Subject: Driverless carrier for our roll cages

Our hospitals move linen, meals and waste in roll cages through basement tunnels. Porters push them, and back injuries and delays are rising. We need a driverless vehicle that picks up a standing roll cage, carries it clear of the floor and sets it down. We expect to buy about 50 a year.

The cage measures 1,100 x 790 mm and weighs up to 500 kg, load included. Its underside is 218 mm above the floor, with 650 mm clear between its castors. Two lengthwise runners, flush with the underside, are 245 mm apart inside. Cages may stand 20 mm out lengthwise and 10 mm sideways. Pick-up should take 5 seconds at most, and the castors must travel at least 50 mm above the floor.

The vehicle should drive at 1.5 m/s. It may be 1,900 mm long, 1,000 mm wide and 2,000 mm high, and weigh 650 kg empty because of our lifts. It must turn round in a lobby 3.5 m square. There are steps of 10 mm and lift-door gaps of 35 mm; it must restart if it stops at one, also on mopped floors.

Our system is 48 V. All drives together may be rated at 2.5 kW, and a charge should last 5.5 hours. The existing floor contacts are 17 mm high: two strips 40 mm apart, their middle 355 mm left of the vehicle's centreline.

Staff walk in the same tunnels, so ISO 3691-4 applies. If a vehicle dies under a cage, our technicians must be able to set the cage down and tow the vehicle away without power.

We aim at EUR 45,000 per vehicle, with any tooling spread over the first year's 50.

**Design reasoning**

## What the cage and the tunnel demand

The cage weighs 500 x 9.81 = 4.9 kN. Whatever goes under it must fit below 218 mm and between castors 650 mm apart. All positions below are in millimetres: x forward from the tower's rear face, z up from the floor, arm raised.

The hardest load case is a restart at a 10 mm step. The second is the cage's overhang: its middle lies at x = -607, far behind any machinery that stands in front of it.

## Getting under a cage that is only 218 mm high

| Question | Chosen | Rejected, and why |
|---|---|---|
| Where the machinery goes | Tower in front, low arm under the cage | A flat vehicle under the cage: a 250 mm drive wheel doesn't fit below 218, and a smaller one climbs a step less easily |
| What holds the arm's far end | Load rollers near its tip | A free arm: the cage's moment about the middle between the castors' contacts is 4.9 kN x 0.80 m = 3.9 kN m. The whole vehicle's 563 kg, even placed at the nose, gives 1.8 |
| How the far end rises | Linkage from the chassis swings the rollers down | Fixed rollers: the cage's rear castors stand at x = -988, over the roller line at -990, and would never leave the floor |
| Drive | One steered wheel | Two fixed wheels steered by speed difference: their axle and the rollers' would be over a metre apart, so the rollers would scrub sideways in every turn |
| Structure and covers | Laser-cut, folded and welded steel | Castings and moulded covers: 50 vehicles would have to bear the tools, against the price aim |

The arm is 570 wide, or 585 over two screw heads. Lowered, its pads are at 195 and its cage stops at 207, so 11 mm remains under the cage.

## Pull at a step

Two coil springs press the drive unit down. It swings on a cross shaft 225 behind the wheel; the springs act at 373. They give 2 x 19.3 N/mm x 36 mm = 1.39 kN, or 2.3 kN at the wheel. With the unit's weight, we count on 3.15 kN. The shaft lies only 65 above the floor, so pulling takes just 65/225 of the pull off the wheel load.

Laden, the rollers carry an estimated 4.2 kN. Each side has two 125 mm rollers on a rocker, so a step meets half of that:

- 10 mm step: 2.1 kN x 0.646 + 0.125 kN rolling = 1.48 kN
- 35 mm gap: 2.1 kN x 0.292 + 0.125 kN = 0.74 kN

The castors, also 125 mm, carry the rest of the laden weight, 10.4 - 4.2 - 3.15 = 3.1 kN. Side by side, they would take 2.1 kN at the step and 1.0 kN at the gap.

The drive gives 200 N m / 0.125 m = 1.6 kN for 10 s and 0.84 kN continuously. With the rollers against it, the step needs a friction of 1.48 / (3.15 - 0.43) = 0.54. With both castors against it at once, the step would be beyond the motor. A mopped floor at 0.3 passes only 0.87 kN: enough for the rollers in the gap, not quite for both castors at once, and not for the step. More spring force would help, but would take load off castors and rollers, which keep the tower upright in turns. Instead, the right castor stands 40 behind the left, which has the charging collector at its back. Driving forward, each then meets a sill alone: 1.55 kN x 0.646 + 0.125 kN = 1.13 kN at the step, 0.58 in the gap. In reverse, the left one climbs out of the gap while the drive wheel beside it still climbs at a slope of 0.076: 3.15 kN x 0.076 + 0.58 kN = 0.82 kN, just under the 0.87. Below the castor shelves, both cheeks end at 95 to make room. A test must show that the castors' springs share the load and that the vehicle also leaves the gap in reverse.

A 1.5 kW motor drives through 25:1. At 1.5 m/s the 250 mm wheel turns at 115 rpm and the motor at about 2,900. The brake holds 5 x 25 / 0.125 = 1 kN at the tyre.

## Turning on the rollers' line

The wheel steers 95° each way, so the vehicle can turn about the middle between its rollers. A four-point slewing ring carries the drive. Scrubbing on the spot takes about 0.7 x 3.15 kN x 20 mm = 44 N m; the steering is rated at 100. Its 400 W servo works through 30:1 and a 102:20 gear pair. A second pinion turns a safety encoder, which reads the wheel's true angle.

## One screw lifts both ends

The deck stays level, so the screw does all the lifting work: (500 + 93 + 32) kg x 9.81 = 6.1 kN. On a 5 mm lead that is 4.9 N m, or about 0.6 N m at the motor after 10:1 and losses. A 400 W servo gives 1.27. The 2 N m brake holds 20 N m at the screw. At 3,000 rpm the lift moves 25 mm/s.

The 32 x 5 ball screw is rated at 18.8 kN: (18.8/6.1)³ = 29 million turns, or about 800,000 cycles of 36 turns. It bears no side load, so the carriage runs on two size 25 rails with four blocks.

Bell cranks at the arm's root push two rods, which swing the roller links down. The levers are 150:48 and 165:54. Raised, each rod carries 2.1 kN x 105/32.4 = 6.8 kN. A 10 mm step adds 0.68 kN x 127/32.4 = 2.7 kN, which makes 9.5; its rod ends are rated at 23.2 kN. The 25 mm rod, 819 between pins, buckles at about 59 kN.

Acetal stops on the deck have lead-ins. They catch a cage 22 out lengthwise and 15 sideways.

## Pieces for 50 vehicles a year

| Family | Material | Process and what it asks |
|---|---|---|
| Chassis and arm | S355, mostly 12 and 15, or 8 and 4 | Laser-cut, welded; most threads and the reamed bores finished after welding |
| Tower frame | S235 tube 40 x 40 x 3 | Sawn, welded; plain cuts |
| Doors, nose, roof, front cover | DC01, 1.5 | Laser-cut, all but the door sheets folded; slots take up the frame's weld errors |
| Skirts, rear wall | S235, 3 | Laser-cut, skirts folded |
| Mast, bridge, carriage, subframe plate | S355 | Laser-cut, then ground or milled; screwed, because welding would warp the seats |
| Shafts, pins, bearing housing | C45 | Turned; running faces ground |
| Ring gear, pinions | 42CrMo4 | Turned, hobbed |
| Cage stops; bumpers | Acetal; EPDM | Strip and profile, sawn |

Shims between mast and cheeks, and between carriage and arm, fill what the weldments leave. Four 8 mm dowels then fix the arm: 3 kN / 50 mm² = 60 MPa in shear.

Drive wheel, gearboxes, motors, slewing ring, castors, rails, ball screw, battery, controllers and scanners are bought.

## People beside a moving cage

Five compact safety scanners look forward, along both sides of the cage and out of the arm's tip. Two flat ones watch the tower's flanks. Both upper doors carry stop buttons. The lift leaves 26 mm for fingers at fixed edges.

## Cables that must move

The steered motor's two cables lie in slack loops on a shelf under the battery tray. Three cables reach the arm through a standing loop between mast and carriage. Door fittings unplug.

## Assembly, service and a dead vehicle

The order is welded chassis, drive unit, mast, arm with linkage, lift drive, tower frame, electrics, covers. The springs go in slack; two M16 screws load them once the frame is bolted down. Turning the push rods levels the deck.

The battery slides out on acetal runners behind a side door. Four screws free the front cover and open the electronics.

Without power, a hexagon on the lift motor lowers the cage: 67 mm takes about 135 turns, and 45 more bring the stops clear of it. A spanner on the angle encoder's shaft straightens the wheel, a lever releases the brake, and two eye bolts take the tow.

## Check against the brief

| Target | Verdict |
|---|---|
| 500 kg payload | Lift force met, 6.1 of 10 kN rated; proof load to be tested |
| Cage fit | Met for the arm: 11 mm under the cage, 32 beside the screw heads. The flank scanners' shelves reach 48 under its front end, in line with its castors: please tell us where these stand and how far they swing |
| Cage 20 / 10 mm out | Caught: 22 / 15. That leaves 2 / 5 for the vehicle's own docking error, to be tested; if it needs more, the stops must get longer lead-ins. A cage further off sideways rides on the stops and must be set down again |
| Pick-up in 5 s | Met: 90 mm in 3.6 s |
| Castors 50 mm up | Met: 67 |
| 1.5 m/s | Met by gearing |
| 1,900 x 1,000 x 2,000 mm | Met: 1,725 x 878 over stop buttons x 1,774 over the antenna |
| 650 kg | Planned at 500 kg; the pieces add up to about 563. To be weighed |
| 3.5 m lobby | Met: the nose sweeps a radius of 1.54 m |
| Restart at 35 mm gap | Forward: met by calculation, 0.74 kN needed, 1.6 available dry and 0.87 mopped. In reverse: 0.82 kN needed, to be tested |
| Restart at 10 mm step | Dry, forward: 1.48 kN needed, 1.6 available, but the floor must give friction 0.54 and the castors' springs must share the load, both to be tested. Dry, in reverse: missed, 1.8 kN needed. Mopped: missed |
| 48 V, 2.5 kW | Met: motors rated 2.3 kW |
| 5.5 hours | To be tested: 4.8 kWh allows a mean of 870 W |
| Floor contacts | Met: the sprung shoes sit 40 apart about 355 left, 5 mm lower than the strips' tops; the bumper clears these by 5 mm |
| ISO 3691-4 | Not yet met: the pocket named below can hide a leg; the rest to be tested |
| Recovery without power | Provided; to be tested |
| EUR 45,000 | Not costed; laser-cut and sawn parts, and bought drives, serve it. Material, bought parts, working hours and a fiftieth of the tooling must be added up before release |

Besides the missed restarts, a weakness and a hazard stay open. In a 10 mm dip the wheel load falls to about 2.1 kN, and the pull on a mopped floor to 0.58 kN, less than the 0.74 that the rollers need in the gap. Does your floor dip like that about 1.3 m from a lift door? Then the springs must be softer, at the same preload. Beside each rear cage wheel, a pocket estimated at 85 mm across stays unseen by the scanners; the risk assessment must cover it. Each side of the arm needs one more flat scanner that looks into it; its place, clear of the floor when the arm is down, has to be worked out.

The 10 mm step remains on a mopped floor, and in reverse on a dry one too. The castors then swing round beside the drive wheel, and one touches the step while that wheel still climbs at a slope of 0.21: 3.15 kN x 0.21 + 1.13 kN = 1.8 kN, against 1.6. The vehicle must then pull forward and take a run. Could you lay ramps 200 mm long at these steps? Castors and drive wheel together would then need 6.25 kN x 0.05 + 0.125 kN = 0.44 kN.

In the model that follows, the two extra scanners are missing. They hold up its release, because they protect your staff. So does the test in the gap: a carrier stuck in a lift door blocks the lift. The missed restarts at the step hold it up too, until you answer about the ramps; without ramps, one driven wheel can't climb the step at a friction of 0.3, and a drive for the load rollers has to be worked out.

design.py (build123d, millimetres) builds the pieces and their assembly, and ends with product, the parts list, where each made piece names the folder of its shop programs. Its other words: bodies: what moves as one, the first standing still; joins: how the copies of a body hold; joints: a tree, each at 0 in the pose drawn; stops: copies that meet at the end of a range; loops: pins that close a linkage; couples: gears, screws, belts and cables; rolls: how it runs on the floor; springs: their two ends; cables: drawn only; order: each copy with the way it comes from, and how far; show: about six seconds of the product at work; along: threaded on before the wire is fixed; carries: the load of its use; yearly: how many are made in a year; spec: the ratings, loads, sizes and flows of such a product; drives: what moves each axis; tools: tool points with their payload; unit: two parts of one bought reducer or screw; tolerances: datums, sizes and fits that matter, by piece. Part 1 of 5:

FILE: design.py
"""Hospital roll-cage carrier: a drive tower with a low lifting arm. x runs from the arm's tip to the nose, 0 on the tower's rear face."""

import math

from build123d import *


# ---------------------------------------------------------------- outside of the tower
HALF = 400  # half the tower's width
TOP = 1750
BASE_TOP = 300
CLEARANCE = 30
SKIN = 1.5
INSIDE = HALF - SKIN
SEAM = 2  # round the doors
COVER_PLAY, COVER_SLOT = 1.5, 10  # roof, front cover and nose clear the welded frame by this on each side; their screws' slots run across
COVER_HALF = HALF + COVER_PLAY
SIDE_END = 452  # where the side faces end and the chamfers begin
CHAMFER_SLOPE = 0.7  # x gained for each mm inward
BASE_FRONT = 486
NOSE_FRONT, NOSE_PEAK, NOSE_TOP = 525, 857, 941
LEAN = 6  # of the upper front
TRIM_R, FRONT_R, NOSE_R = 12.5, 10.5, 4  # inside bend radii
TRIM_IN = 345  # inner edge of the rear corner trims
DOOR_REAR, DOOR_FRONT, DOOR_R = 32, 427, 5
POST_FACE = 24  # width of the front cover's returns
LOWER_DOOR = (315, 877)
UPPER_DOOR = (915, 1728)
UPPER_LATCHES = [(95, 1424), (310, 1424)]
LOWER_LATCHES = [(97, 792), (384, 792)]
BASE_LATCHES = [(82, 231), (382, 231)]
LATCH_D, BASE_LATCH_D = 22, 16  # barrels
GRIP, BASE_GRIP = (132, 51), (105, 24)
UPPER_GRIP_AT, LOWER_GRIP_AT, BASE_GRIP_AT = (205, 1317), (239, 703), (231, 200)
GRIP_RIM = 2
DISPLAY_AT, DISPLAY, DISPLAY_BOX, DISPLAY_SCREWS = (187, 1555), (126, 140), (74, 84), (90, 104)
STOP_AT, STOP_HOLE = (76, 1558), 22.3
KEY_AT, PENDANT_AT = (210, STOP_AT[1]), (290, STOP_AT[1])  # key switch and the socket of a hand pendant, on the far door
LAMP_AT, LAMP = (238, 873), (70, 34)
MARKER_X, MARKER_Z, BASE_MARKER_Z, MARKER_D = (64, 398), 356, 113, 12
DOOR_STUDS = [(44, 1719), (192, 1674), (388, 966)]
BAND_HOLE = (61, 893)
STIFFENER, STIFFENER_X, TONGUE = (100, 360, 12), 230, 5.5  # width, length, depth; how far it hooks behind the sill
WALL, WALL_HALF = 3, 382
FINGER_GAP = 26  # left wherever the lift or its load closes on a fixed edge (ISO 13854)
WALL_SCREW_Y, ROOF_FLANGE_SCREW = 365, (240, 1700)
UPPER_TRIM, LOWER_TRIM = (LOWER_DOOR[1] + SEAM, TOP - SKIN), (BASE_TOP + 1, LOWER_DOOR[1])
UPPER_TRIM_HOLES, LOWER_TRIM_HOLES = (-330, 0, 330), (-220, 220)  # from a trim's middle
FAN_AT, FAN, FAN_PITCH = (0, 1560), 120, 105
ANTENNA_AT = (250, 0)
ROOF_SCREW_X = 318
NOSE_BRACKET_Z, NOSE_BRACKET, NOSE_HOLE, NOSE_ACCESS = (420, 720), 2, 9, 20

# ---------------------------------------------------------------- base
SKIRT, SKIRT_R = 3, 9
SKIRT_IN = HALF - SKIRT
SKIRT_TOP = BASE_TOP - 0.5
COVER_X, COVER_Z = (36, 425), (54, 261)
SKIRT_SCREW_Z = (207, 239)
BUMPER_Z, BUMPER_T = (22, 52), 7
WINDOW_Z, CHAMFER_WINDOW = (85, 150, 261), 32  # scanner windows: sill, head across the front, head on the chamfer
FRONT_WINDOW_Y = 150  # from here each window runs round the corner, with no post in the scan
PLATE, HEAVY = 12, 15  # chassis plates
BULKHEAD_X, FRONT_WEB_X = 12, 429
NOTCH_HALF, NOTCH_Z = 234, 95
CHEEK_Y = 245  # inner face
CHEEK_OUT, CHEEK_MID = CHEEK_Y + HEAVY, CHEEK_Y + HEAVY / 2
DECK_Z = BASE_TOP - PLATE
TIE_X = BASE_FRONT - SKIRT - PLATE
TIE_HALF, TIE_POST, TIE_BEAM = 330, 140, 80  # the front tie's half width, its post's, and the top of its beam behind the bumper
TIE_SCREWS = [(y, z) for y in (-300, 0, 300) for z in (66, 280)]
TOW_POINTS, TOW_EYE_AT = [(-105, 210), (105, 210)], (215, 335)  # M10 in the front tie, plugged by screws; the eyes are stowed on the cheeks
BEAM_X, BEAM_WAIST, BEAM_PLAY = (395, 448), 205, 0.5  # the bumper beam's back at its ends and in its waist, which lets a socket reach the springs' screws; its gap to the skirts
STRUT_Y, STRUT, JACK_Y, JACK_PAD = 219, (50, 8), 232, (50, 8)  # width or diameter, and thickness
CASTOR_X, CASTOR_Y, CASTOR_H, CASTOR_HOLES = (210, 250), 285, 170, (80, 105)  # the right castor stands 40 behind the left, so that each meets a sill alone
CASTOR_D, CASTOR_W, CASTOR_TRAIL, CASTOR_PLATE = 125, 50, 38, 6
SHELF_TOP = CASTOR_H + PLATE
CHEEK_STEP = 95  # clear of the right castor's swing
SCANNER_AT, SCANNER, SCANNER_PITCH, SCANNER_BODY = (420, 300), 80, 66, 36
COLLECTOR_Y, COLLECTOR_Z, COLLECTOR_PITCH, SHOE_Z = 355, 70, 40, 12  # floor contacts 17 high pass under the bumper and outside the castor's track
CHARGE_AT, CHARGE_PITCH, SERVICE_AT, SERVICE_PITCH = (140, 490), 76, (125, 590), 52  # charge contactor and service socket on the far cheek
STRAP_AT = (100, 70)  # earthing strap
GUARD_Y, GUARD_T = 290, 8
GUARD_TOP = 192  # a finger's gap under a cage that stands on the floor
FLANK_AT = (-50, 345)  # a scanner behind each rear corner, within the tower's width, looks along the cage and across under the raised arm
FLANK_Z, FLANK_SKID_Z, FLANK_CABLE_AT = GUARD_TOP - PLATE, 88, (320, 156)  # its seat; the skid's underside; the bulkhead's hole
GUARD_SLOT = (-60, 122, 28)  # lets its beam across: front end, height, width
# The tower's corner hides its flank from that scanner. A flat one under the skid sees past the corner to within 55 of the skirt, which is less than a leg (ISO 3691-4)
SIDE_SCANNER_AT, SIDE_SCANNER, SIDE_YAW, SIDE_SCREWS, SIDE_CABLE_AT = (-64, 372), (60, 40, 28), 15, [(-20, -12), (20, -12)], (308, 74)
FENDER_X, FENDER_Z, FENDER_Y, FENDER_T, FENDER_SCREW_X = (-108, -4), (146, GUARD_TOP), FLANK_AT[1] + SCANNER / 2 + 3, 3, (-98, -30)
REFLECTOR_AT, REFLECTOR = (-69, 170), (40, 4)

# ---------------------------------------------------------------- tower frame
TUBE, TUBE_WALL, TUBE_R = 40, 3, 6
TUBE_Y = INSIDE - TUBE / 2
CROSS_HALF = INSIDE - TUBE
FOOT_T = 8
FOOT_TOP = BASE_TOP + FOOT_T
FOOT_SCREWS = [(x, 335) for x in (75, 125, 335, 385)]
REAR_POST_X, FRONT_POST_X, PANEL_TUBE_X = 30, 428, 139
RIVET_NUT = (9, 12, 14.5)  # M6, countersunk: hole, head, length
MID_RAIL_Z = 882
TOP_RAIL_X, TOP_RAIL_Z = (14, 352), TOP - SKIN - TUBE / 2
SLOPE_SET = 28  # from the front face to the sloping posts' middle
FRONT_TUBE_Z = (1000, 1660)
TRAY_Z, TRAY_T, TRAY_X, TRAY_HALF, TRAY_SCREW_X = 650, 3, (120, 448), 345, 138
TRAY_WINDOW_AT, TRAY_WINDOW, TRAY_WINDOW_R = (260, 0), (120, 120), 15  # the steered motor's cable guide rises into it when the buffers give
BATTERY_X, BATTERY, BATTERY_SCREWS = 271, (250, 620, 185), (180, 648)
RUNNER, RUNNER_SCREW_Y = (30, 2 * TRAY_HALF, 6), 200  # the battery slides on two acetal strips
BATTERY_Z, BATTERY_STOP_AT = TRAY_Z + TRAY_T + RUNNER[2], (402.5, 10)  # a lug meets this screw 255 out, before the battery can tip

# ---------------------------------------------------------------- drive unit
STEER_X, STEER_RANGE = 280, 95
WHEEL_D, WHEEL_W, HUB_D = 250, 80, 200
WHEEL_Z = WHEEL_D / 2
GUIDE, GUIDE_T, GUIDE_HOLE, GUIDE_PITCH, GUIDE_EYE, GUIDE_SCREW = (72, 22, 58), 2, 20.2, 40, 42, 14  # cable guide: width, foot, height
GUIDE_Y, TRAY_GUIDE_AT = 30, (150, 190)
LOOP_X, LOOP_Y, LOOP_CLEAR, LOOP_DROP = (190, 402), (50, 340), 100, 50  # the shelf that the steered motor's cables lie on: spans, radius kept clear, depth under the tray
LOOP_POSTS = [(205, 285), (205, 330), (392, 200), (392, 330)]
HUB_FACE, HUB_WEB, HUB_PILOT, HUB_PCD, HUB_RIM = 28, 14, 60, 96, 14
HELICAL, BEVEL, LAYSHAFT_Y = 4, 6.25, 80
GEAR_Z, GEAR_W = 299, 20
MODULE, RING_TEETH, PINION_TEETH, BACKLASH = 3, 102, 20, 0.25
PINION_W, PINION_BORE, PINION_KEY = 22, 20, (6, 2.8)
PINION_Y, PINION_Z = MODULE * (RING_TEETH + PINION_TEETH) / 2, GEAR_Z + 1
SLEW_BORE, SLEW_OD, SLEW_RACE, SLEW_INNER_PCD, SLEW_OUTER_PCD, SLEW_SCREWS = 160, 295, 227.5, 184, 270, 8
SLEW_Z, SLEW_INNER_H, SLEW_SINK, SLEW_OUTER_H = GEAR_Z + GEAR_W, 37, 11, 35
SEAT = 1.5  # depth of milled seats
SUBFRAME_Z, SUBFRAME_X, SUBFRAME_HALF, SUBFRAME_HOLE = 357, (100, 456), 228, 244
SLEW_TOP = SUBFRAME_Z + SEAT  # the outer ring lies in a register
SUBFRAME_TOP = SUBFRAME_Z + HEAVY
STOP_POST, STOP_FINGER_W = (17, 30), 23
NECK_TOP, MOTOR_PCD = 378, 140
TRACTION_MOTOR = dict(d=124, length=152, rotor=70, shaft=19, nose=40)
MOTOR_KEY = (5, 2)  # width, and height over the shaft
SERVO = dict(d=60, length=95, rotor=34, shaft=14, nose=26)
SERVO_PITCH = 49.5  # 60 mm servo flange: four holes on a circle of 70
PLANET_PILOT, PLANET_FLANGE, PLANET_PCD, PLANET_H = 60, (88, 8), 76, 90
STEER_NECK = SUBFRAME_TOP - PINION_Z - PINION_W - 2
STEER_RATIO, LIFT_RATIO, LIFT_NECK = 30, 10, 5
SHAFT_AT, SHAFT_D = (55, 65), 25  # cross shaft: the suspension's pivot and the linkage's anchor
SUSPENSION = 2.5  # degrees each way: 10 mm at the wheel
SPRING_X, SPRING_Y = FRONT_POST_X, 120
# 2 x 19.3 N/mm x 36 and the unit's weight put 3.15 kN on the wheel. That gives 1.5 kN of pull at a friction of 0.55, and leaves castors and rollers 570 N m against rolling in a turn.
SPRING_WIRE, SPRING_OD, SPRING_COILS, SPRING_FITTED, SPRING_FREE = 6.5, 52, 10, 116, 152
SPRING_SCREW = (16, 70)  # lifts each lower seat by the whole preload, once the tower frame is bolted down
SEAT_FLANGE, SEAT_SPIGOT = (54, 6), (37, 28, 20)  # spigot: root, tip, length; it only locates the end coil, because the lower seat swings 16 rearward
SEAT_Z = SUBFRAME_TOP + SPRING_FREE - SPRING_FITTED
SPRING_Z = SEAT_Z + SEAT_FLANGE[1]
SPRING_TUBE_Z = SPRING_Z + SPRING_FITTED + SEAT_FLANGE[1] + TUBE / 2
DROP_Y, DROP_ROD_L, DROP_SLEEVE, DROP_WASHER, DROP_Z = -185, 280, (20, 3), (44, 8), 340.2  # the stop that keeps the wheel from dropping
BUMP_Y, BUMP_POST = 60, (25, 117)  # two rubber buffers on posts under the spring tube are the upper stop

# ---------------------------------------------------------------- lift
LIFT_RANGE = (-90, 5)
CARRIAGE_X, CARRIAGE_Z, CARRIAGE_WINDOW = 14, (321, 670), (430, 570)
CARRIAGE_SEATS, CARRIAGE_SCREW_Z = (78, 153), (362, 392, 517, 547)  # it is milled inside the first and outside the second half width; the arm's screws in its edges
CARRIAGE_DOWEL, CARRIAGE_DOWEL_Z, CARRIAGE_HOLE_L = (8, 28), (337, 572), 22  # reamed through upright and carriage together; the arm's 6.1 kN and 1200 N m put 3 kN on each, 60 MPa in shear
CARRIAGE_SHIM = 1.5  # nominal: picked from 0.5 to 2.5, to fill what the welded uprights leave
CARRIAGE_CLAMPS = [(y, z) for y in (-100, 100) for z in (370, 620)]  # holes that hold it on the mill
RAIL_H, RAIL_W, RAIL_L, RAIL_PITCH, BLOCK_PITCH, BLOCK_THREAD = 40, 23, 400, 60, 35, 8  # profile rail and high narrow block, size 25
RAIL_Y, RAIL_Z, BLOCK_Z = 180, 492, (430, 620)
SEAT_X = CARRIAGE_X + HEAVY - SEAT  # of the blocks and the nut's bracket
RAIL_SEAT = (RAIL_W + 4, 0.5)  # width and depth; ground, because the plate is wider than the mill's travel
MAST_X = SEAT_X + RAIL_H - RAIL_SEAT[1]
RAIL_PIN = (6, 16, 3.5)  # diameter, length, and height over the plate
RAIL_PINS = [((RAIL_W + RAIL_PIN[0]) / 2 - RAIL_Y, RAIL_Z + s * 2 * RAIL_PITCH) for s in (-1, 1)]  # the near rail is set against them, the far one by the carriage
MAST_SHIM = 1  # nominal: picked from 0.5 to 1.5, so that the welded cheeks don't twist the mast
MAST_Z, MAST_NOTCH, BRIDGE_HALF = (290, 695), (80, 491), 170
MAST_RELIEF = (5, 15)  # depth and height: the lower corners are set in, to pass between the welded decks
MAST_SCREW_Z, BRIDGE_SCREW_Y = (325, 425, 525, 625), (-150, -105, 105, 150)
SCREW_X = MAST_X + HEAVY / 2
SCREW_D, SCREW_LEAD, SCREW_THREAD_L = 32, 5, 184
NUT_D, NUT_FLANGE, NUT_PCD, NUT_ANGLES = 50, 12, 65, (45, 90, 135, 225, 270, 315)
NUT_BRACKET_Z, NUT_BRACKET = 611, (42, 72, 49)  # front from the screw's axis, half width, height
BRACKET_SCREWS = [(y, z) for y in (-55, 55) for z in (12, 37)]
NUT_Z = NUT_BRACKET_Z + NUT_BRACKET[2]
BUFFER, BUFFER_STUD, BUFFER_Y = 30, 20, 58
THICK, GROUND = 25, 0.2  # the bridge's plate, and what is ground off each face
BRIDGE_T = THICK - 2 * GROUND
BRIDGE_TOP = MAST_Z[1] + BRIDGE_T
LIFT_BEARING = (25, 52, 15)  # 7205
HOUSING_D, HOUSING_FLANGE, HOUSING_FLOOR, HOUSING_PCD = 70, (120, 18), (42, 7), 104
BEARING_Z = MAST_Z[1] + HOUSING_FLOOR[1]
BELL_Z = BRIDGE_TOP + HOUSING_FLANGE[1]
BELL_H, BELL_FLANGE, BELL_SPIGOT, BELL_THROAT = 82, 10, 5.5, 44
BELL_WINDOW_Z, BELL_WINDOW, BELL_WINDOW_R = 38.5, (38, 53), 7  # a straight key reaches both clamp screws of the coupling through it
CLAMP_SCREW = (14, 11.5)  # from the coupling's axis, and from each of its ends
LIMIT_Y, LIMIT_GAP, LIMIT_LEAD = 135, 2, 2  # each switch loses the carriage so far before its buffer
LIMIT_Z = [edge + end - s * LIMIT_LEAD for edge, end, s in zip(CARRIAGE_WINDOW, LIFT_RANGE, (-1, 1))]
ARM_CABLE_AT, ARM_CLIP_AT, MAST_CLIP_AT, CLIP_WAYS = (-134, 338), (-35, 298), (-107, 385), (15, 27, 39)

# ---------------------------------------------------------------- arm
ARM_TIP, ARM_ROOT, ARM_HALF = -1200, -6, 285
ARM_BOTTOM, TIP_BOTTOM = 198, 214
ARM_STEP = -865
ARM_APRON, ARM_ACCESS = (-150, 180), 40  # the sides stay lapped behind the guards; a plugged hole lets tools reach the cranks' pivots
ARM_DECK, DECK_T, WEB = 276, 4, 8
DECK_TOP = ARM_DECK + DECK_T
PAD_W, PAD_T = 100, 5
CAGE_X, CAGE_Z = (-1155, -60), DECK_TOP + PAD_T
CAGE_STOP, CAGE_STOP_PITCH, CAGE_LEAD = (35, 220, 17), 130, 10  # the front stops' outer screws dip into the cranks' forks as the arm sinks
CAGE_PLAY = 15
REAR_STOP_X = ARM_TIP + CAGE_STOP[0] / 2
FRONT_STOP_X = REAR_STOP_X + CAGE_STOP[0] + CAGE_X[1] - CAGE_X[0] + 2 * CAGE_PLAY
FRONT_STOP_HALF = 227
CAGE_STOP_AT = [(x, s * (edge - CAGE_STOP[1] / 2)) for x, edge in ((REAR_STOP_X, ARM_HALF), (FRONT_STOP_X, FRONT_STOP_HALF)) for s in (-1, 1)]
# The tip scanner leads the arm in between the cage's castors. Four more stops lie lengthwise and rise between its runners. They centre a cage
# that stands 15 off; one that stands further off rides on them, out of the load sensors' range, and is set down again
CAGE_GUIDE_X, CAGE_GUIDE_Y, CAGE_SIDE_PLAY = (-815, -440), 100, 5
STAY_AT, STAY_D = (-580, 224), 25
RIB_X = (-330, -850)
TIP_SCANNER_X, READER_X, READER_PITCH, SENSOR_BOX_X, SENSOR_BOX_PITCH = -1120, -600, 84, -200, 104
SCANNER_POST = (16, 45)  # the tip scanner hangs low enough to see a lying person
TIP_SKID_Z, TIP_SKID_HALF, TIP_HANGER_X = 140, 60, -1060  # a skid leads under it, and leaves a toe's gap of 50 when lowered
CAGE_BEAMS = (-988, -617, -246)
LOAD_SENSORS = [(CAGE_BEAMS[0], 55), (CAGE_BEAMS[2], 100)]

# ---------------------------------------------------------------- linkage
LINK_Y, FORK_GAP, WEB_GAP = 180, 26, 62  # the webs leave a fork of plates that are 1 over size room to swing
CHEEK_SET = (FORK_GAP + HEAVY) / 2
INNER_WEB_Y, OUTER_WEB_Y = LINK_Y - (WEB_GAP + WEB) / 2, LINK_Y + (WEB_GAP + WEB) / 2
ROOT_HALF = OUTER_WEB_Y - WEB / 2
CARRIAGE_HALF = ROOT_HALF - CARRIAGE_SHIM
CRANK_AT, CRANK_ARM, CRANK_ANGLE, CRANK_LEVER, CRANK_BEND = (-80, 240), 150, -32, 48, 95
LINK_AT, LINK_ARM, LINK_LEVER, LINK_BEND = (-885, 190), 165, 54, 89  # the rollers stand on the floor between the cage's rear castors; without them the load would tip the tower
# Laden, the rollers carry 4.2 kN. On each side two run in tandem on a rocker, so that a sill meets half of that at a time. From rest, with rolling
# friction, a step of 10 takes 1.48 kN, one of 5 takes 1.02 and a lift's door gap of 35 takes 0.74; the drive pulls 1.6.
ROLLER_D, ROLLER_W, ROLLER_BEARING = 125, 50, (20, 47, 14)  # 6204-2RS
ROCKER_T, ROCKER_ARM, ROCKER_EYE, ROCKER_SWING = 25, 35, 21, 10  # it swings so many degrees each way, for a step of 12
AXLE_SEAT, AXLE_PRESS, AXLE_COLLAR = 24, 0.04, 26
LINK_HEEL = (40, 17, 20)  # backs the notch that the leading axle swings in: from the link's end, off its middle, radius
LINK_ANGLE = 180 + math.degrees(math.asin((LINK_AT[1] - ROLLER_D / 2) / LINK_ARM))
PIN_D, PIN_HEAD, PIN_GRIP, PIN_GROOVE, PIN_END = 20, (28, 4), WEB_GAP + 2 * WEB + 0.5, (19, 1.3), 4
PRESS, BEARING_PRESS = 0.03, 0.015  # seats of dowel pins and of roller bearings are this much under size
DOWEL_D, SPACER_D, SPACER_SPIGOT, SPACER_DROP = 16, 25, 20, -6
DOWEL_BUSH = DOWEL_D + 0.04  # the bushes that run on the m6 dowels are burnished to this bore with a mandrel, once they are pressed in
ANCHOR_T, ANCHOR_EYES = 25, (25, 18)  # the link clears the bulkhead until the lift's upper buffers are spent
ROD_D, ROD_END_L, ROD_END_OUT, ROD_THREAD = 25, 66, 38, 36
TOMMY_D, TOMMY_AT = 8.5, 70
SHIM = 2
ROLLER_IN = WEB_GAP / 2 + WEB + 2  # the rollers pass outside the webs when the arm is down
AXLE_END = ROLLER_IN + ROLLER_W + 0.4  # the end screw seats on the axle
BUSH_FLANGE = 1.5
SLEEVE = (38, 7, CHEEK_Y - LINK_Y - ANCHOR_T / 2 - 1)  # outside, wall before reaming, length
PIVOT_TUBE = (40, 7, 2 * (LINK_Y - ANCHOR_T / 2 - 0.5 - BUSH_FLANGE))  # outside, wall, length
LEG_Y, LEG_TOP, LEG_SCREW_X = 106, 52, (110, 142)

# ---------------------------------------------------------------- electronics plate: y and z of each unit
PANEL_X, PANEL_T, PANEL_HALF, PANEL_Z = PANEL_TUBE_X + TUBE / 2, 4, 335, (865, 1745)
CABLE_WAYS, CABLE_WAY = [(y, z) for y in (-200, 0, 200) for z in (1105, 1335, 1520)], (170, 44)
PANEL_FACE = PANEL_X + PANEL_T
UNITS = {  # places, width, height, depth
    "Battery isolator": ([(270, 1000)], 70, 70, 60),
    "Main fuse": ([(155, 1000)], 80, 90, 40),
    "Main contactor": ([(45, 1000)], 60, 80, 70),
    "Bus bar block": ([(-90, 1000)], 120, 50, 40),
    "DC converter": ([(-245, 1000)], 100, 120, 50),
    "Traction controller": ([(190, 1220)], 200, 160, 70),
    "Servo controller": ([(-20, 1220), (-180, 1220)], 110, 150, 50),
    "Navigation computer": ([(170, 1620)], 200, 130, 60),
    "Sounder": ([(-250, 1620)], 60, 60, 40),
}
UNIT_EAR, SOCKET_L = 8, 8  # from a unit's body to its screws; how far its sockets stand out
DIN_Z, DIN_HALF, DIN_SCREWS = 1430, 300, (-285, 0, 285)  # TS 35 x 7.5 rail
MODULES = {"Safety controller": (-210, 110), "IO module": (-85, 100), "Encoder splitter": (-7.5, 45), "Terminal block": (60, 80), "Network switch": (160, 60), "Wireless client": (240, 45)}  # y, width
MODULE_H, MODULE_D = 100, 90
BOARD_AT, BOARD, BOARD_HOLES, BOARD_T, STANDOFF = (-80, 1620), (110, 80), (100, 70), 1.6, 10
BOARD_OUTPUT_X, BOARD_INPUT_X, BOARD_SUPPLY_X = (-38, -21, -4, 13, 30), 0, 30  # plugs, from the board's middle

CLEAR = {3: 3.4, 4: 4.5, 5: 5.5, 6: 6.6, 8: 9, 10: 11, 12: 13.5}  # clearance holes
PITCH = {3: 0.5, 4: 0.7, 5: 0.8, 6: 1, 8: 1.25, 10: 1.5, 12: 1.75, 16: 2}
CLINCH = {4: (5.4, 7.9), 5: (6.4, 8.7), 6: (8.7, 11)}  # shank and body
X, Y, Z = Vector(1, 0, 0), Vector(0, 1, 0), Vector(0, 0, 1)
SIDES = (-1, 1)
UP = (Align.CENTER, Align.CENTER, Align.MIN)


def polar(centre, radius, degrees):
    return centre[0] + radius * math.cos(math.radians(degrees)), centre[1] + radius * math.sin(math.radians(degrees))


def circle_of(diameter, count, first=0, centre=(0, 0)):
    return [polar(centre, diameter / 2, first + 360 * k / count) for k in range(count)]


def grid(centre, across, along):
    return [(centre[0] + i * across / 2, centre[1] + j * along / 2) for i in SIDES for j in SIDES]


CHAMFER_ANGLE = math.degrees(math.atan(CHAMFER_SLOPE))


def front_x(z):
    """The sloping upper front at height z."""
    return SIDE_END - (z - UPPER_DOOR[0]) * math.tan(math.radians(LEAN))


def chamfer_y(x):
    """The chamfers of base and nose at x."""
    return HALF - (x - SIDE_END) / CHAMFER_SLOPE


CRANK_END, CRANK_PIN = polar(CRANK_AT, CRANK_ARM, CRANK_ANGLE), polar(CRANK_AT, CRANK_LEVER, CRANK_ANGLE - CRANK_BEND)
AXLE_AT, LINK_PIN = polar(LINK_AT, LINK_ARM, LINK_ANGLE), polar(LINK_AT, LINK_LEVER, LINK_ANGLE - LINK_BEND)
ANCHOR_L = math.dist(SHAFT_AT, CRANK_END)
ROD_L = math.dist(CRANK_PIN, LINK_PIN) - 2 * ROD_END_OUT
SLOPE_Z = (MID_RAIL_Z + TUBE / 2, TOP_RAIL_Z - TUBE / 2)
SLOPE_L = (SLOPE_Z[1] - SLOPE_Z[0]) / math.cos(math.radians(LEAN))
TOP_RAIL_L = TOP_RAIL_X[1] - TOP_RAIL_X[0]
MID_RAIL_L = FRONT_POST_X - REAR_POST_X
RAIL_HOLES = [RAIL_Z + RAIL_PITCH * k for k in range(-3, 4)]
WALL_SCREWS = [(s * WALL_SCREW_Y, sum(trim) / 2 + z) for s in SIDES for trim, holes in ((UPPER_TRIM, UPPER_TRIM_HOLES), (LOWER_TRIM, LOWER_TRIM_HOLES)) for z in holes] + [(s * ROOF_FLANGE_SCREW[0], ROOF_FLANGE_SCREW[1]) for s in SIDES]
UNIT_SCREWS = {name: [p for place in places for p in (grid(place, w + 2 * UNIT_EAR, h - 20) if w > 150 else [(place[0] + s * (w / 2 + UNIT_EAR), place[1]) for s in SIDES])] for name, (places, w, h, _) in UNITS.items()}
FENDER_SCREWS = [(x, FLANK_Z + PLATE / 2) for x in FENDER_SCREW_X]


# ================================================================ features that many pieces share
def side_plane(y=0):
    """x and z, seen from the near side; it extrudes toward -y."""
    return Plane.XZ.offset(-y)


def outline(plane, corners):
    """A polygon; a corner (u, v, r) is rounded."""
    with BuildSketch() as sketch:
        Polygon(*[c[:2] for c in corners], align=None)
        for u, v, radius in (c for c in corners if len(c) > 2):
            fillet(sketch.vertices().sort_by_distance((u, v, 0))[0], radius)
    return plane * sketch.sketch


def slab(plane, corners, thickness, mode=Mode.ADD):
    extrude(outline(plane, corners), amount=thickness, dir=plane.z_dir, mode=mode)


def rounded(u, v, radius):
    """Corners of a rectangle over the spans u and v."""
    return [(a, b, radius) if radius else (a, b) for a, b in ((u[0], v[0]), (u[1], v[0]), (u[1], v[1]), (u[0], v[1]))]


def window(plane, centre, size, radius, depth):
    slab(plane, rounded(*[(c - s / 2, c + s / 2) for c, s in zip(centre, size)], radius), depth, Mode.SUBTRACT)


def holes(plane, points, diameter, depth):
    with Locations(*[plane.location * Pos(*p) for p in points]):
        Cylinder(diameter / 2, depth, align=UP, mode=Mode.SUBTRACT)


def slots(plane, points, size, depth, angle=0):
    with BuildSketch(plane) as sketch:
        with Locations(*points):
            SlotOverall(*size, rotation=angle)
    extrude(sketch.sketch, amount=depth, mode=Mode.SUBTRACT)


def blind_threads(plane, points, size, depth):
    """Tapped blind holes, drilled three pitches deeper."""
    holes(plane, points, size, depth)
    holes(plane, points, size - PITCH[size], depth + 3 * PITCH[size])


def facing(origin, way, across=X):
    return Plane(origin, x_dir=across, z_dir=way)


def bent_section(path, thickness, radius):
    """Corners of a sheet's section: path is its outer face, and turns left at each bend."""
    points = [Vector(*p) for p in path]
    lefts = [(b - a).normalized().rotate(Axis.Z, 90) for a, b in zip(points, points[1:])]
    mitres = [lefts[0], *((a + b) / (1 + a.dot(b)) for a, b in zip(lefts, lefts[1:])), lefts[-1]]
    inner = [p + m * thickness for p, m in zip(points, mitres)]

    def run(line, r):
        return [(p.X, p.Y, r) if 0 < k < len(line) - 1 else (p.X, p.Y) for k, p in enumerate(line)]

    return run(points, radius + thickness) + run(inner[::-1], radius)


def folded(facets, inside, thickness, radius):
    """A sheet folded over a row of flat facets (its inner face), each sharing an edge with the next; inside is a point behind them."""
    facets = [[Vector(p) for p in f] for f in facets]
    normals = [(f[1] - f[0]).cross(f[2] - f[0]).normalized() for f in facets]
    normals = [n if n.dot(f[0] - Vector(inside)) > 0 else -n for n, f in zip(normals, facets)]
    flats = [list(f) for f in facets]
    for k in range(len(facets) - 1):
        a, b = [p for p in facets[k] if p in facets[k + 1]]
        angle, axis = normals[k].get_angle(normals[k + 1]), normals[k].cross(normals[k + 1]).normalized()
        setback, spans, ways = radius * math.tan(math.radians(angle / 2)), [], (normals[k].cross(axis), axis.cross(normals[k + 1]))
        for j, way in zip((k, k + 1), ways):
            kept, cuts = [], []
            for p, q in zip(flats[j], flats[j][1:] + flats[j][:1]):
                dp, dq = (p - a).dot(way) - setback, (q - a).dot(way) - setback
                kept += [p] * (dp > 0)
                if dp * dq < 0:
                    cuts.append(p + (q - p) * (dp / (dp - dq)))
                    kept.append(cuts[-1])
            flats[j] = kept
            spans.append(sorted((c - a).dot(axis) for c in cuts))
        ends = [a + ways[0] * setback + axis * s for s in (max(s[0] for s in spans), min(s[1] for s in spans))]
        edge = Face(Wire.make_polygon([*ends, *(e + normals[k] * thickness for e in ends[::-1])]))
        revolve(edge, Axis(ends[0] - normals[k] * radius, axis), angle)
    for flat, normal in zip(flats, normals):
        extrude(Face(Wire.make_polygon(flat)), amount=thickness, dir=normal)


def lever(eyes):
    """The outline round circles (u, v, r), given anticlockwise, as a sketch in the side plane."""
    with BuildSketch() as sketch:
        for u, v, r in eyes:
            with Locations((u, v)):
                Circle(r)
        touches = []
        for (u0, v0, r0), (u1, v1, r1) in zip(eyes, eyes[1:] + eyes[:1]):
            out = math.degrees(math.atan2(v1 - v0, u1 - u0) - math.acos((r0 - r1) / math.hypot(u1 - u0, v1 - v0)))
            touches += [polar((u0, v0), r0, out), polar((u1, v1), r1, out)]
        Polygon(*touches, align=None)
    return Plane.XZ * sketch.sketch


def turned(profile, mode=Mode.ADD, axis=Axis.Z):
    """Revolves points (diameter, height) about z, or about y."""
    plane = Plane.XZ if axis.direction.Z else Plane.XY
    revolve(outline(plane, [(d / 2, h) for d, h in profile]), axis, mode=mode)


def disc(diameter, low, high, mode=Mode.ADD, at=(0, 0)):
    with Locations((*at, low)):
        Cylinder(diameter / 2, high - low, align=UP, mode=mode)


def block(x, y, z, mode=Mode.ADD):
    with Locations((sum(x) / 2, sum(y) / 2, sum(z) / 2)):
        Box(abs(x[1] - x[0]), abs(y[1] - y[0]), abs(z[1] - z[0]), mode=mode)


def hexagon(across_flats, low, high, mode=Mode.ADD):
    slab(Plane.XY.offset(low), circle_of(across_flats / math.cos(math.pi / 6), 6), high - low, mode)


def square_tube(length):
    """40 x 40 x 3 tube along z, about its middle."""
    start, half = Plane.XY.offset(-length / 2), TUBE / 2
    slab(start, rounded((-half, half), (-half, half), TUBE_R), length)
    window(start, (0, 0), (TUBE - 2 * TUBE_WALL,) * 2, TUBE_R - TUBE_WALL, length)


def gear_outline(teeth):
    """Involute teeth of 20 degrees, the first on +x."""
    pitch, pressure = MODULE * teeth / 2, math.radians(20)
    base, tip, root = pitch * math.cos(pressure), pitch + MODULE, pitch - 1.25 * MODULE

    def half(radius):
        angle = math.acos(min(1, base / radius))
        return math.degrees((math.pi * MODULE / 2 - BACKLASH) / (2 * pitch) + math.tan(pressure) - pressure - math.tan(angle) + angle)

    start, step, edges = max(base, root), 360 / teeth, []
    radii = [start + (tip - start) * f for f in (0, 0.15, 0.4, 0.7, 1)]
    for k in range(teeth):
        for s in SIDES:
            flank = [polar((0, 0), r, k * step + s * half(r)) for r in radii]
            edges += [Edge.make_three_point_arc(*flank[:3]), Edge.make_three_point_arc(*flank[2:])] if start > root else [Edge.make_three_point_arc(*flank[::2])]
            if start > root:
                edges.append(Edge.make_line(polar((0, 0), root, k * step + s * half(start)), flank[0]))
        edges.append(Edge.make_three_point_arc(*[polar((0, 0), tip, k * step + s * half(tip)) for s in (-1, 0, 1)]))
        edges.append(Edge.make_three_point_arc(*[polar((0, 0), root, k * step + a) for a in (half(start), step / 2, step - half(start))]))
    return Face(Wire(edges))


# ================================================================ chassis: one weldment
def make_bulkhead():
    with BuildPart() as part:
        right = [(SKIRT_IN, CLEARANCE), (SKIRT_IN, DECK_Z), (NOTCH_HALF, DECK_Z), (NOTCH_HALF, NOTCH_Z, 12)]
        slab(Plane.YZ, right + [(-c[0], *c[1:]) for c in right[::-1]], PLATE)
        holes(Plane.YZ, [(s * FLANK_CABLE_AT[0], FLANK_CABLE_AT[1]) for s in SIDES], 24, PLATE)
        holes(Plane.YZ, [(s * SIDE_CABLE_AT[0], SIDE_CABLE_AT[1]) for s in SIDES], 16, PLATE)
        holes(Plane.YZ, [(COLLECTOR_Y + s * COLLECTOR_PITCH / 2, COLLECTOR_Z) for s in SIDES], CLEAR[8], PLATE)
        holes(Plane.YZ, [STRAP_AT], 6, PLATE)
        for s in SIDES:
            blind_threads(facing((PLATE / 2, s * SKIRT_IN, 0), -s * Y, Z), [(z, 0) for z in SKIRT_SCREW_Z], 6, 12)
    return part.part


CHARGE_SCREWS = [(x + s * pitch / 2, z) for (x, z), pitch in ((CHARGE_AT, CHARGE_PITCH), (SERVICE_AT, SERVICE_PITCH)) for s in SIDES]


def make_chassis_cheek():
    rear, mast = BULKHEAD_X + PLATE, MAST_X + HEAVY + MAST_SHIM
    with BuildPart() as part:
        face = side_plane(HEAVY / 2)
        slab(face, [(rear, CLEARANCE), (CHEEK_STEP - 25, CLEARANCE), (CHEEK_STEP, 60), (CHEEK_STEP, SHELF_TOP), (TIE_X, SHELF_TOP), (TIE_X, BASE_TOP), (260, BASE_TOP, 30), (165, TRAY_Z), (mast, TRAY_Z), (mast, MAST_Z[0]), (rear, MAST_Z[0])], HEAVY)
        holes(face, [SHAFT_AT], SHAFT_D, HEAVY)
        holes(face, [(160, 400)], 70, HEAVY)  # cable way
        holes(face, [(190, 240), (330, 240)], 50, HEAVY)
        blind_threads(facing((mast, 0, 0), X, Z), [(z, 0) for z in MAST_SCREW_Z], 8, 18)
        blind_threads(facing((0, 0, TRAY_Z), -Z), [(TRAY_SCREW_X, 0)], 6, 18)
        holes(face, CHARGE_SCREWS, 5, HEAVY)
        holes(face, [TOW_EYE_AT], 10, HEAVY)
    return part.part


def make_chassis_deck():
    with BuildPart() as part:
        slab(Plane.XY, rounded((BULKHEAD_X, SIDE_END - 4), (CHEEK_OUT, SKIRT_IN), 0), PLATE)
        holes(Plane.XY, FOOT_SCREWS, 12, PLATE)
        window(Plane.XY, (90, 292), (80, 36), 12, PLATE)  # cable way
    return part.part


def make_castor_shelf():
    rear, inner = BULKHEAD_X + PLATE, 213
    with BuildPart() as part:
        slab(Plane.XY, [(rear, CHEEK_OUT), (CHEEK_STEP, CHEEK_OUT), (CHEEK_STEP, inner, 10), (TIE_X, inner), (TIE_X, 362), (SIDE_END - 4, SKIRT_IN), (rear, SKIRT_IN)], PLATE)
        holes(Plane.XY, [p for x in CASTOR_X for p in grid((x, CASTOR_Y), *CASTOR_HOLES)], 10, PLATE)  # for either castor, so that one shelf serves both sides
        holes(Plane.XY, grid(SCANNER_AT, SCANNER_PITCH, SCANNER_PITCH), 5, PLATE)
        window(Plane.XY, (90, 325), (80, 80), 12, PLATE)  # cable ways
        holes(Plane.XY, [(SCANNER_AT[0] - 15, SCANNER_AT[1])], 26, PLATE)
        holes(Plane.XY, [(MARKER_X[1], SCANNER_AT[1] + 62)], 16, PLATE)
    return part.part


def make_front_web():
    with BuildPart() as part:
        slab(Plane.YZ, rounded((CHEEK_OUT, SKIRT_IN), (SHELF_TOP, DECK_Z), 0), PLATE)
        blind_threads(facing((PLATE / 2, SKIRT_IN, 0), -Y, Z), [(z, 0) for z in SKIRT_SCREW_Z], 6, 12)
    return part.part


def make_front_tie():
    """A band above the scanners, a post between them, and a beam behind the bumper."""
    with BuildPart() as part:
        corner = chamfer_y(BASE_FRONT) - SKIRT
        right = [(corner, CLEARANCE, 5), (corner, TIE_BEAM, 5), (TIE_POST, TIE_BEAM, 10), (TIE_POST, CASTOR_H, 10), (TIE_HALF, CASTOR_H, 5), (TIE_HALF, BASE_TOP, 5)]
        slab(Plane.YZ, right + [(-c[0], *c[1:]) for c in right[::-1]], PLATE)
        window(Plane.YZ, (0, 165), (TIE_POST, 150), 20, PLATE)
        holes(Plane.YZ, TIE_SCREWS, 6, PLATE)
        holes(Plane.YZ, TOW_POINTS, 10, PLATE)
    return part.part


def make_bumper_beam():
    """Lies behind the front tie at the bumper's height, and runs into both corners."""
    (back, waist), end = BEAM_X, SKIRT_IN - BEAM_PLAY
    inset = (SKIRT + BEAM_PLAY) / math.sin(math.radians(CHAMFER_ANGLE))
    with BuildPart() as part:
        right = [(TIE_X, chamfer_y(TIE_X) - inset), (SIDE_END + (HALF - inset - end) * CHAMFER_SLOPE, end, 5), (back, end, 5), (back, BEAM_WAIST, 5), (waist, BEAM_WAIST, 15)]
        slab(Plane.XY, right + [(c[0], -c[1], *c[2:]) for c in right[::-1]], PLATE)
        holes(Plane.XY, [(x, s * y) for s in SIDES for x, y in grid(SCANNER_AT, SCANNER_PITCH, SCANNER_PITCH) if x > back], 12, PLATE)  # for the scanners' screws
    return part.part


def make_bumper_strut():
    """Ties the beam to the castor shelf, outside the front scanner's view."""
    width, thickness = STRUT
    with BuildPart() as part:
        slab(side_plane(thickness / 2), rounded((BEAM_X[0], BEAM_X[0] + width), (CLEARANCE + PLATE, CASTOR_H), 0), thickness)
    return part.part


def make_jack_pad():
    """For a toe jack, under each strut; at the rear the jack goes under the bulkhead."""
    with BuildPart() as part:
        disc(JACK_PAD[0], 0, JACK_PAD[1])
    return part.part


def make_sensor_guard():
    with BuildPart() as part:
        slab(side_plane(GUARD_T / 2), [(BULKHEAD_X, 55), (BULKHEAD_X, GUARD_TOP), (-145, GUARD_TOP, 5), (-135, 174), (-112, 162, 20), (-97, 78, 15)], GUARD_T)
        end, z, width = GUARD_SLOT
        window(side_plane(GUARD_T / 2), (end - 50, z), (100, width), 6, GUARD_T)
    return part.part


def make_flank_shelf():
    with BuildPart() as part:
        slab(Plane.XY, rounded(FENDER_X, (GUARD_Y + GUARD_T, FENDER_Y), 0), PLATE)
        holes(Plane.XY, grid(FLANK_AT, SCANNER_PITCH, SCANNER_PITCH), 5, PLATE)
        blind_threads(facing((0, FENDER_Y, PLATE / 2), -Y), [(x, 0) for x in FENDER_SCREW_X], 5, 10)
    return part.part


def side_scanner_place(s):
    """Under the skid; its window looks outward and a little ahead."""
    return facing((SIDE_SCANNER_AT[0], s * SIDE_SCANNER_AT[1], FLANK_SKID_Z), -Z, (-s * X).rotate(Axis.Z, -s * SIDE_YAW))


def make_flank_skid():
    rear, front, root = FENDER_X[0] + 10, FENDER_X[1], GUARD_Y + GUARD_T
    with BuildPart() as part:
        slab(Plane.XY, [(rear, root), (front, root), (front, SKIRT_IN, 15), (rear, SKIRT_IN, 15)], GUARD_T)
        holes(Plane.XY, grid(FLANK_AT, SCANNER_PITCH, SCANNER_PITCH), 11, GUARD_T)  # for the flank scanner's screws
        holes(side_scanner_place(1).offset(FLANK_SKID_Z - GUARD_T), SIDE_SCREWS, 4, GUARD_T)
    return part.part


def make_fender():
    with BuildPart() as part:
        face = side_plane(FENDER_T / 2)
        slab(face, rounded(FENDER_X, FENDER_Z, 6), FENDER_T)
        holes(face, FENDER_SCREWS, CLEAR[5], FENDER_T)
    return part.part


# ================================================================ skirts of the base
def side_skirt(s):
    with BuildPart() as part:
        path = [(0, s * TRIM_IN), (0, s * HALF), (SIDE_END - SKIRT, s * HALF)]
        slab(Plane.XY.offset(CLEARANCE), bent_section(path[::-s], SKIRT, SKIRT_R), SKIRT_TOP - CLEARANCE)
        face = side_plane(s * (HALF - SKIRT / 2) + SKIRT)
        slab(face, rounded((COVER_X[0] - SEAM, COVER_X[1] + SEAM), (COVER_Z[0] - SEAM, COVER_Z[1] + SEAM), DOOR_R + SEAM), 2 * SKIRT, Mode.SUBTRACT)
        holes(face, [(x + PLATE / 2, z) for x in (BULKHEAD_X, FRONT_WEB_X) for z in SKIRT_SCREW_Z], CLEAR[6], 2 * SKIRT)
    return part.part


def make_near_skirt():
    return side_skirt(-1)


def make_far_skirt():
    return side_skirt(1)


def make_front_skirt():
    corner = chamfer_y(BASE_FRONT)
    with BuildPart() as part:
        slab(Plane.XY.offset(CLEARANCE), bent_section([(SIDE_END, -HALF), (BASE_FRONT, -corner), (BASE_FRONT, corner), (SIDE_END, HALF)], SKIRT, 5), SKIRT_TOP - CLEARANCE)
        sill, head, crown = WINDOW_Z
        for s in SIDES:
            slab(Plane.YZ.offset(BASE_FRONT - 10), [(s * FRONT_WINDOW_Y, sill, 10), (s * HALF, sill), (s * HALF, head), (s * FRONT_WINDOW_Y, head, 10)], 11, Mode.SUBTRACT)
            chamfer_face = facing(((SIDE_END + BASE_FRONT) / 2, s * (HALF + corner) / 2, 0), -X.rotate(Axis.Z, s * CHAMFER_ANGLE), Z)
            window(chamfer_face.offset(-1), ((sill + crown) / 2, 0), (crown - sill, CHAMFER_WINDOW), 8, SKIRT + 2)
            window(chamfer_face.offset(-1), ((sill + head) / 2, -s * CHAMFER_WINDOW / 2), (head - sill, CHAMFER_WINDOW), 0, SKIRT + 2)
        holes(Plane.YZ.offset(BASE_FRONT - SKIRT), TIE_SCREWS, CLEAR[6], SKIRT)
        holes(Plane.YZ.offset(BASE_FRONT - SKIRT), TOW_POINTS, CLEAR[10], SKIRT)
    return part.part


def latch_holes(face, points, barrel, depth):
    """Quarter-turn latch cut-outs: round, with flats against turning."""
    for u, v in points:
        with BuildSketch(face) as cutout:
            with Locations((u, v)):
                Circle(barrel / 2 + 0.25)
                Rectangle(barrel + 2, barrel - 1.6, mode=Mode.INTERSECT)
        extrude(cutout.sketch, amount=depth, mode=Mode.SUBTRACT)


def grip_hole(face, centre, size, depth):
    window(face, centre, [s - 2 * GRIP_RIM + 0.4 for s in size], 1, depth)


def make_base_cover():
    with BuildPart() as part:
        face = side_plane(SKIRT / 2)
        slab(face, rounded(COVER_X, COVER_Z, DOOR_R), SKIRT)
        latch_holes(face, BASE_LATCHES, BASE_LATCH_D, SKIRT)
        grip_hole(face, BASE_GRIP_AT, BASE_GRIP, SKIRT)
        holes(face, [(x, BASE_MARKER_Z) for x in MARKER_X], MARKER_D + 0.3, SKIRT)
    return part.part


def make_cover_tongue():  # hooks behind the skirt
    with BuildPart() as part:
        slab(side_plane(SKIN / 2), rounded((-130, 130), (-10, 25), 4), SKIN)
    return part.part


BUMPER_SECTION = [(0, BUMPER_Z[0]), (0, BUMPER_Z[1]), (-2, BUMPER_Z[1]), (-BUMPER_T, BUMPER_Z[1] - 6), (-BUMPER_T, BUMPER_Z[0] + 3), (-4, BUMPER_Z[0])]


def bumper(length, mitres):
    """A rubber strip along x, its back on y = 0 and its face toward -y; each end is mitred by so many degrees."""
    reach = [BUMPER_T * math.tan(math.radians(m)) for m in mitres]
    with BuildPart() as part:
        slab(Plane.YZ.offset(-length), BUMPER_SECTION, 2 * length)
        slab(Plane.XY, [(-length / 2, 0), (-length / 2 - reach[0], -BUMPER_T), (length / 2 + reach[1], -BUMPER_T), (length / 2, 0)], 2 * BUMPER_Z[1], Mode.INTERSECT)
    return part.part


BUMPER_START = 10
BUMPERS = {"side": (SIDE_END - BUMPER_START, (-35, -35)), "corner": ((BASE_FRONT - SIDE_END) / math.sin(math.radians(CHAMFER_ANGLE)) - 2, (0, 0)), "front": (2 * chamfer_y(BASE_FRONT) - 2, (0, 0))}


def make_side_bumper():
    return bumper(*BUMPERS["side"])

def make_corner_bumper():
    return bumper(*BUMPERS["corner"])


def make_front_bumper():
    return bumper(*BUMPERS["front"])


# ================================================================ tower frame: one weldment with its trims
def make_frame_foot():
    with BuildPart() as part:
        slab(Plane.XY, rounded((REAR_POST_X - TUBE / 2, FRONT_POST_X + TUBE / 2), (315, INSIDE), TUBE_R), FOOT_T)
        holes(Plane.XY, FOOT_SCREWS, CLEAR[12], FOOT_T)
    return part.part


REAR_POST_L, FRONT_POST_L = SLOPE_Z[1] - FOOT_TOP, MID_RAIL_Z - TUBE / 2 - FOOT_TOP


def vent(z):
    """Vent hole of a closed tube, in its +x wall."""
    holes(Plane.YZ.offset(TUBE / 2 - TUBE_WALL), [(0, z)], CLEAR[6], TUBE_WALL)


def make_rear_post():
    with BuildPart() as part:
        square_tube(REAR_POST_L)
        vent(0)
    return part.part


def make_front_post():
    with BuildPart() as part:
        square_tube(FRONT_POST_L)
        screws = [(0, z - FOOT_TOP - FRONT_POST_L / 2) for z in NOSE_BRACKET_Z]
        holes(Plane.YZ, screws, NOSE_HOLE, TUBE / 2)
        holes(Plane.YZ.offset(-TUBE / 2), screws, NOSE_ACCESS, TUBE / 2)  # the nose's screws and washers go in through these
    return part.part


def make_sloping_post():
    rise = TUBE * math.tan(math.radians(LEAN))
    with BuildPart() as part:
        square_tube(SLOPE_L + 2 * rise)
        slab(side_plane(TUBE), [(s * TUBE, e * SLOPE_L / 2 - s * rise) for s, e in ((-1, -1), (1, -1), (1, 1), (-1, 1))], 2 * TUBE, Mode.INTERSECT)
        vent(0)
    return part.part


def make_mid_rail():
    with BuildPart() as part:
        square_tube(MID_RAIL_L)
        holes(side_plane(TUBE / 2), [(0, LAMP_AT[0] - REAR_POST_X - TUBE / 2 - MID_RAIL_L / 2)], CLEAR[10], TUBE)  # amber lamp's stem
    return part.part


def make_top_rail():
    with BuildPart() as part:
        square_tube(TOP_RAIL_L)
        holes(side_plane(TUBE / 2), [(TOP_RAIL_Z - DOOR_STUDS[0][1], DOOR_STUDS[0][0] - sum(TOP_RAIL_X) / 2)], CLEAR[8], TUBE)  # room for the door's tie mount
        with Locations(facing((-TUBE / 2, 0, ROOF_SCREW_X - sum(TOP_RAIL_X) / 2), -X, Y)):  # for a rivet nut
            CounterSinkHole(RIVET_NUT[0] / 2, RIVET_NUT[1] / 2, TUBE_WALL + 1, counter_sink_angle=90)
    return part.part


def make_cross_tube():
    with BuildPart() as part:
        square_tube(2 * CROSS_HALF)
        with Locations(*[Plane.YZ.offset(TUBE / 2).location * Pos(0, s * CHEEK_MID) for s in SIDES]):  # for rivet nuts
            CounterSinkHole(RIVET_NUT[0] / 2, RIVET_NUT[1] / 2, TUBE_WALL + 1, counter_sink_angle=90)
    return part.part


def make_spring_tube():
    with BuildPart() as part:
        square_tube(2 * CROSS_HALF)
        holes(Plane.YZ.offset(-TUBE / 2), [(0, DROP_Y)], CLEAR[12], TUBE)
    return part.part


def make_buffer_post():
    diameter, length = BUMP_POST
    with BuildPart() as part:
        disc(diameter, 0, length)
        blind_threads(facing((0, 0, length), -Z), [(0, 0)], 8, BUFFER_STUD + 2)
    return part.part


# ================================================================ pink skin
def corner_trim(span, screws):
    """Lies along z about its middle, so that it serves both sides."""
    length = span[1] - span[0]
    with BuildPart() as part:
        slab(Plane.XY.offset(-length / 2), bent_section([(0, -TRIM_IN), (0, -HALF), (DOOR_REAR - SEAM, -HALF)], SKIN, TRIM_R), length)
        holes(Plane.YZ, [(-WALL_SCREW_Y, z) for z in screws], CLINCH[5][0], SKIN)
    return part.part


def make_upper_trim():
    return corner_trim(UPPER_TRIM, UPPER_TRIM_HOLES)


def make_lower_trim():
    return corner_trim(LOWER_TRIM, LOWER_TRIM_HOLES)


def lamp_notch(face):
    window(face, LAMP_AT, (LAMP[0] + 2, LAMP[1] + 2), LAMP[1] / 2, SKIN)


def make_band():
    with BuildPart() as part:
        face = side_plane(SKIN / 2)
        slab(face, rounded((DOOR_REAR - 1, SIDE_END - 1.5), (LOWER_DOOR[1] + SEAM, UPPER_DOOR[0] - SEAM), 0), SKIN)
        lamp_notch(face)
        holes(face, [BAND_HOLE], 5.5, SKIN)
    return part.part


def make_sill():
    with BuildPart() as part:
        slab(side_plane(SKIN / 2), rounded((DOOR_REAR - 1, DOOR_FRONT + 1), (BASE_TOP + 1, LOWER_DOOR[0] - SEAM), 0), SKIN)
    return part.part


def slope_plane(z, depth=0):
    """On the upper front at height z, or so deep behind it: u across, v up the slope, facing out."""
    out = Vector(math.cos(math.radians(LEAN)), 0, math.sin(math.radians(LEAN)))
    return facing(Vector(front_x(z), 0, z) - out * depth, out, Y)


def make_front_cover():
    """After four screws it tilts out from under the roof, and lays the electronics plate open."""
    foot = slope_plane(UPPER_DOOR[0])
    with BuildPart() as part:
        across = facing(foot.origin - foot.y_dir * 10, foot.y_dir, foot.z_dir)
        slab(across, bent_section([(-POST_FACE, -COVER_HALF), (0, -COVER_HALF), (0, COVER_HALF), (-POST_FACE, COVER_HALF)], SKIN, FRONT_R), 10 + (TOP - SKIN - 0.5 - UPPER_DOOR[0]) / math.cos(math.radians(LEAN)))
        block((0, 2 * SIDE_END), (-COVER_HALF - 1, COVER_HALF + 1), (UPPER_DOOR[0] - 1, TOP), Mode.INTERSECT)
        for z in FRONT_TUBE_Z:
            slots(slope_plane(z, SKIN), [(s * CHEEK_MID, 0) for s in SIDES], (COVER_SLOT, CLEAR[6]), SKIN)
    return part.part


ROOF_SCREWS = [(x, s * y) for x, y in ((REAR_POST_X, CHEEK_MID), (ROOF_SCREW_X, TUBE_Y)) for s in SIDES]


def make_roof():
    front, under, edge, relief = front_x(TOP - SKIN), TOP - SKIN, 2 * SKIN, 2
    rear_end, front_end, flange_half = DOOR_REAR - 1, front - POST_FACE - 1.5, TRIM_IN - 1 - COVER_PLAY
    with BuildPart() as part:
        slab(Plane.XY.offset(under), [(0, -COVER_HALF, TRIM_R + SKIN), (front, -COVER_HALF, FRONT_R + SKIN), (front, COVER_HALF, FRONT_R + SKIN), (0, COVER_HALF, TRIM_R + SKIN)], SKIN)
        block((-1, edge + 1), (-flange_half - relief, flange_half + relief), (under, TOP), Mode.SUBTRACT)
        slab(side_plane(flange_half), bent_section([(10, TOP), (0, TOP), (0, ROOF_FLANGE_SCREW[1] - 15)], SKIN, SKIN), 2 * flange_half)
        for s in SIDES:
            block((rear_end - relief, front_end + relief), (s * (COVER_HALF - edge - 1), s * (COVER_HALF + 1)), (under, TOP), Mode.SUBTRACT)
            slab(Plane.YZ.offset(rear_end), bent_section([(s * COVER_HALF, UPPER_DOOR[1] + SEAM), (s * COVER_HALF, TOP), (s * (COVER_HALF - 10), TOP)][::s], SKIN, SKIN), front_end - rear_end)
        holes(Plane.YZ, [(s * ROOF_FLANGE_SCREW[0], ROOF_FLANGE_SCREW[1]) for s in SIDES], CLINCH[5][0], SKIN)
        slots(Plane.XY.offset(under), ROOF_SCREWS, (COVER_SLOT, CLEAR[6]), SKIN, 90)
        holes(Plane.XY.offset(under), [ANTENNA_AT], 12.3, SKIN)
    return part.part


def nose_point(x, s, z):
    """On the inside of the nose's chamfer."""
    return x, s * (COVER_HALF - SKIN - (x - SIDE_END + 0.5) / CHAMFER_SLOPE), z


def nose_corners(s, lift=0):
    """Side foot, side top, front foot and front peak of one chamfer."""
    low, high = LOWER_TRIM
    return nose_point(SIDE_END - 0.5, s, low), nose_point(SIDE_END - 0.5, s, high + lift), nose_point(BASE_FRONT - SKIN, s, low), nose_point(NOSE_FRONT - SKIN, s, NOSE_PEAK + lift)


def make_nose():
    near, far = ([[(DOOR_FRONT + SEAM, *b[1:]), b, c, (DOOR_FRONT + SEAM, *c[1:])], [b, f, p, c]] for b, c, f, p in map(nose_corners, SIDES))
    front = [near[1][1], far[1][1], far[1][2], near[1][2]]
    with BuildPart() as part:
        folded([*near, front, *far[::-1]], (0, 0, 600), SKIN, NOSE_R)
    return part.part


def make_nose_cap():
    near, far = ([c, p, (SIDE_END - 1, s * (COVER_HALF - 8), NOSE_TOP)] for s in SIDES for _, c, _, p in [nose_corners(s, 0.08)])
    with BuildPart() as part:
        folded([near, [near[1], far[1], far[2], near[2]], far], (0, 0, 600), SKIN, NOSE_R)
    return part.part


def nose_bracket(s):
    rear, t = FRONT_POST_X + TUBE / 2, NOSE_BRACKET
    tip = rear + 30
    with BuildPart() as part:
        slab(side_plane(s * 360 + 40), bent_section([(rear, 12), (rear, -16), (tip, -16)], t, t), 80)
        slab(Plane.XY.offset(-20), [(rear, s * 330), (tip, s * 330), nose_point(tip, s, 0)[:2], nose_point(rear + 12, s, 0)[:2], (rear, nose_point(rear + 12, s, 0)[1])], 40, Mode.INTERSECT)
        holes(Plane.YZ.offset(rear), [(s * TUBE_Y, 0)], CLINCH[6][0], t)
    return part.part


def make_near_nose_bracket():
    return nose_bracket(-1)


def make_far_nose_bracket():
    return nose_bracket(1)
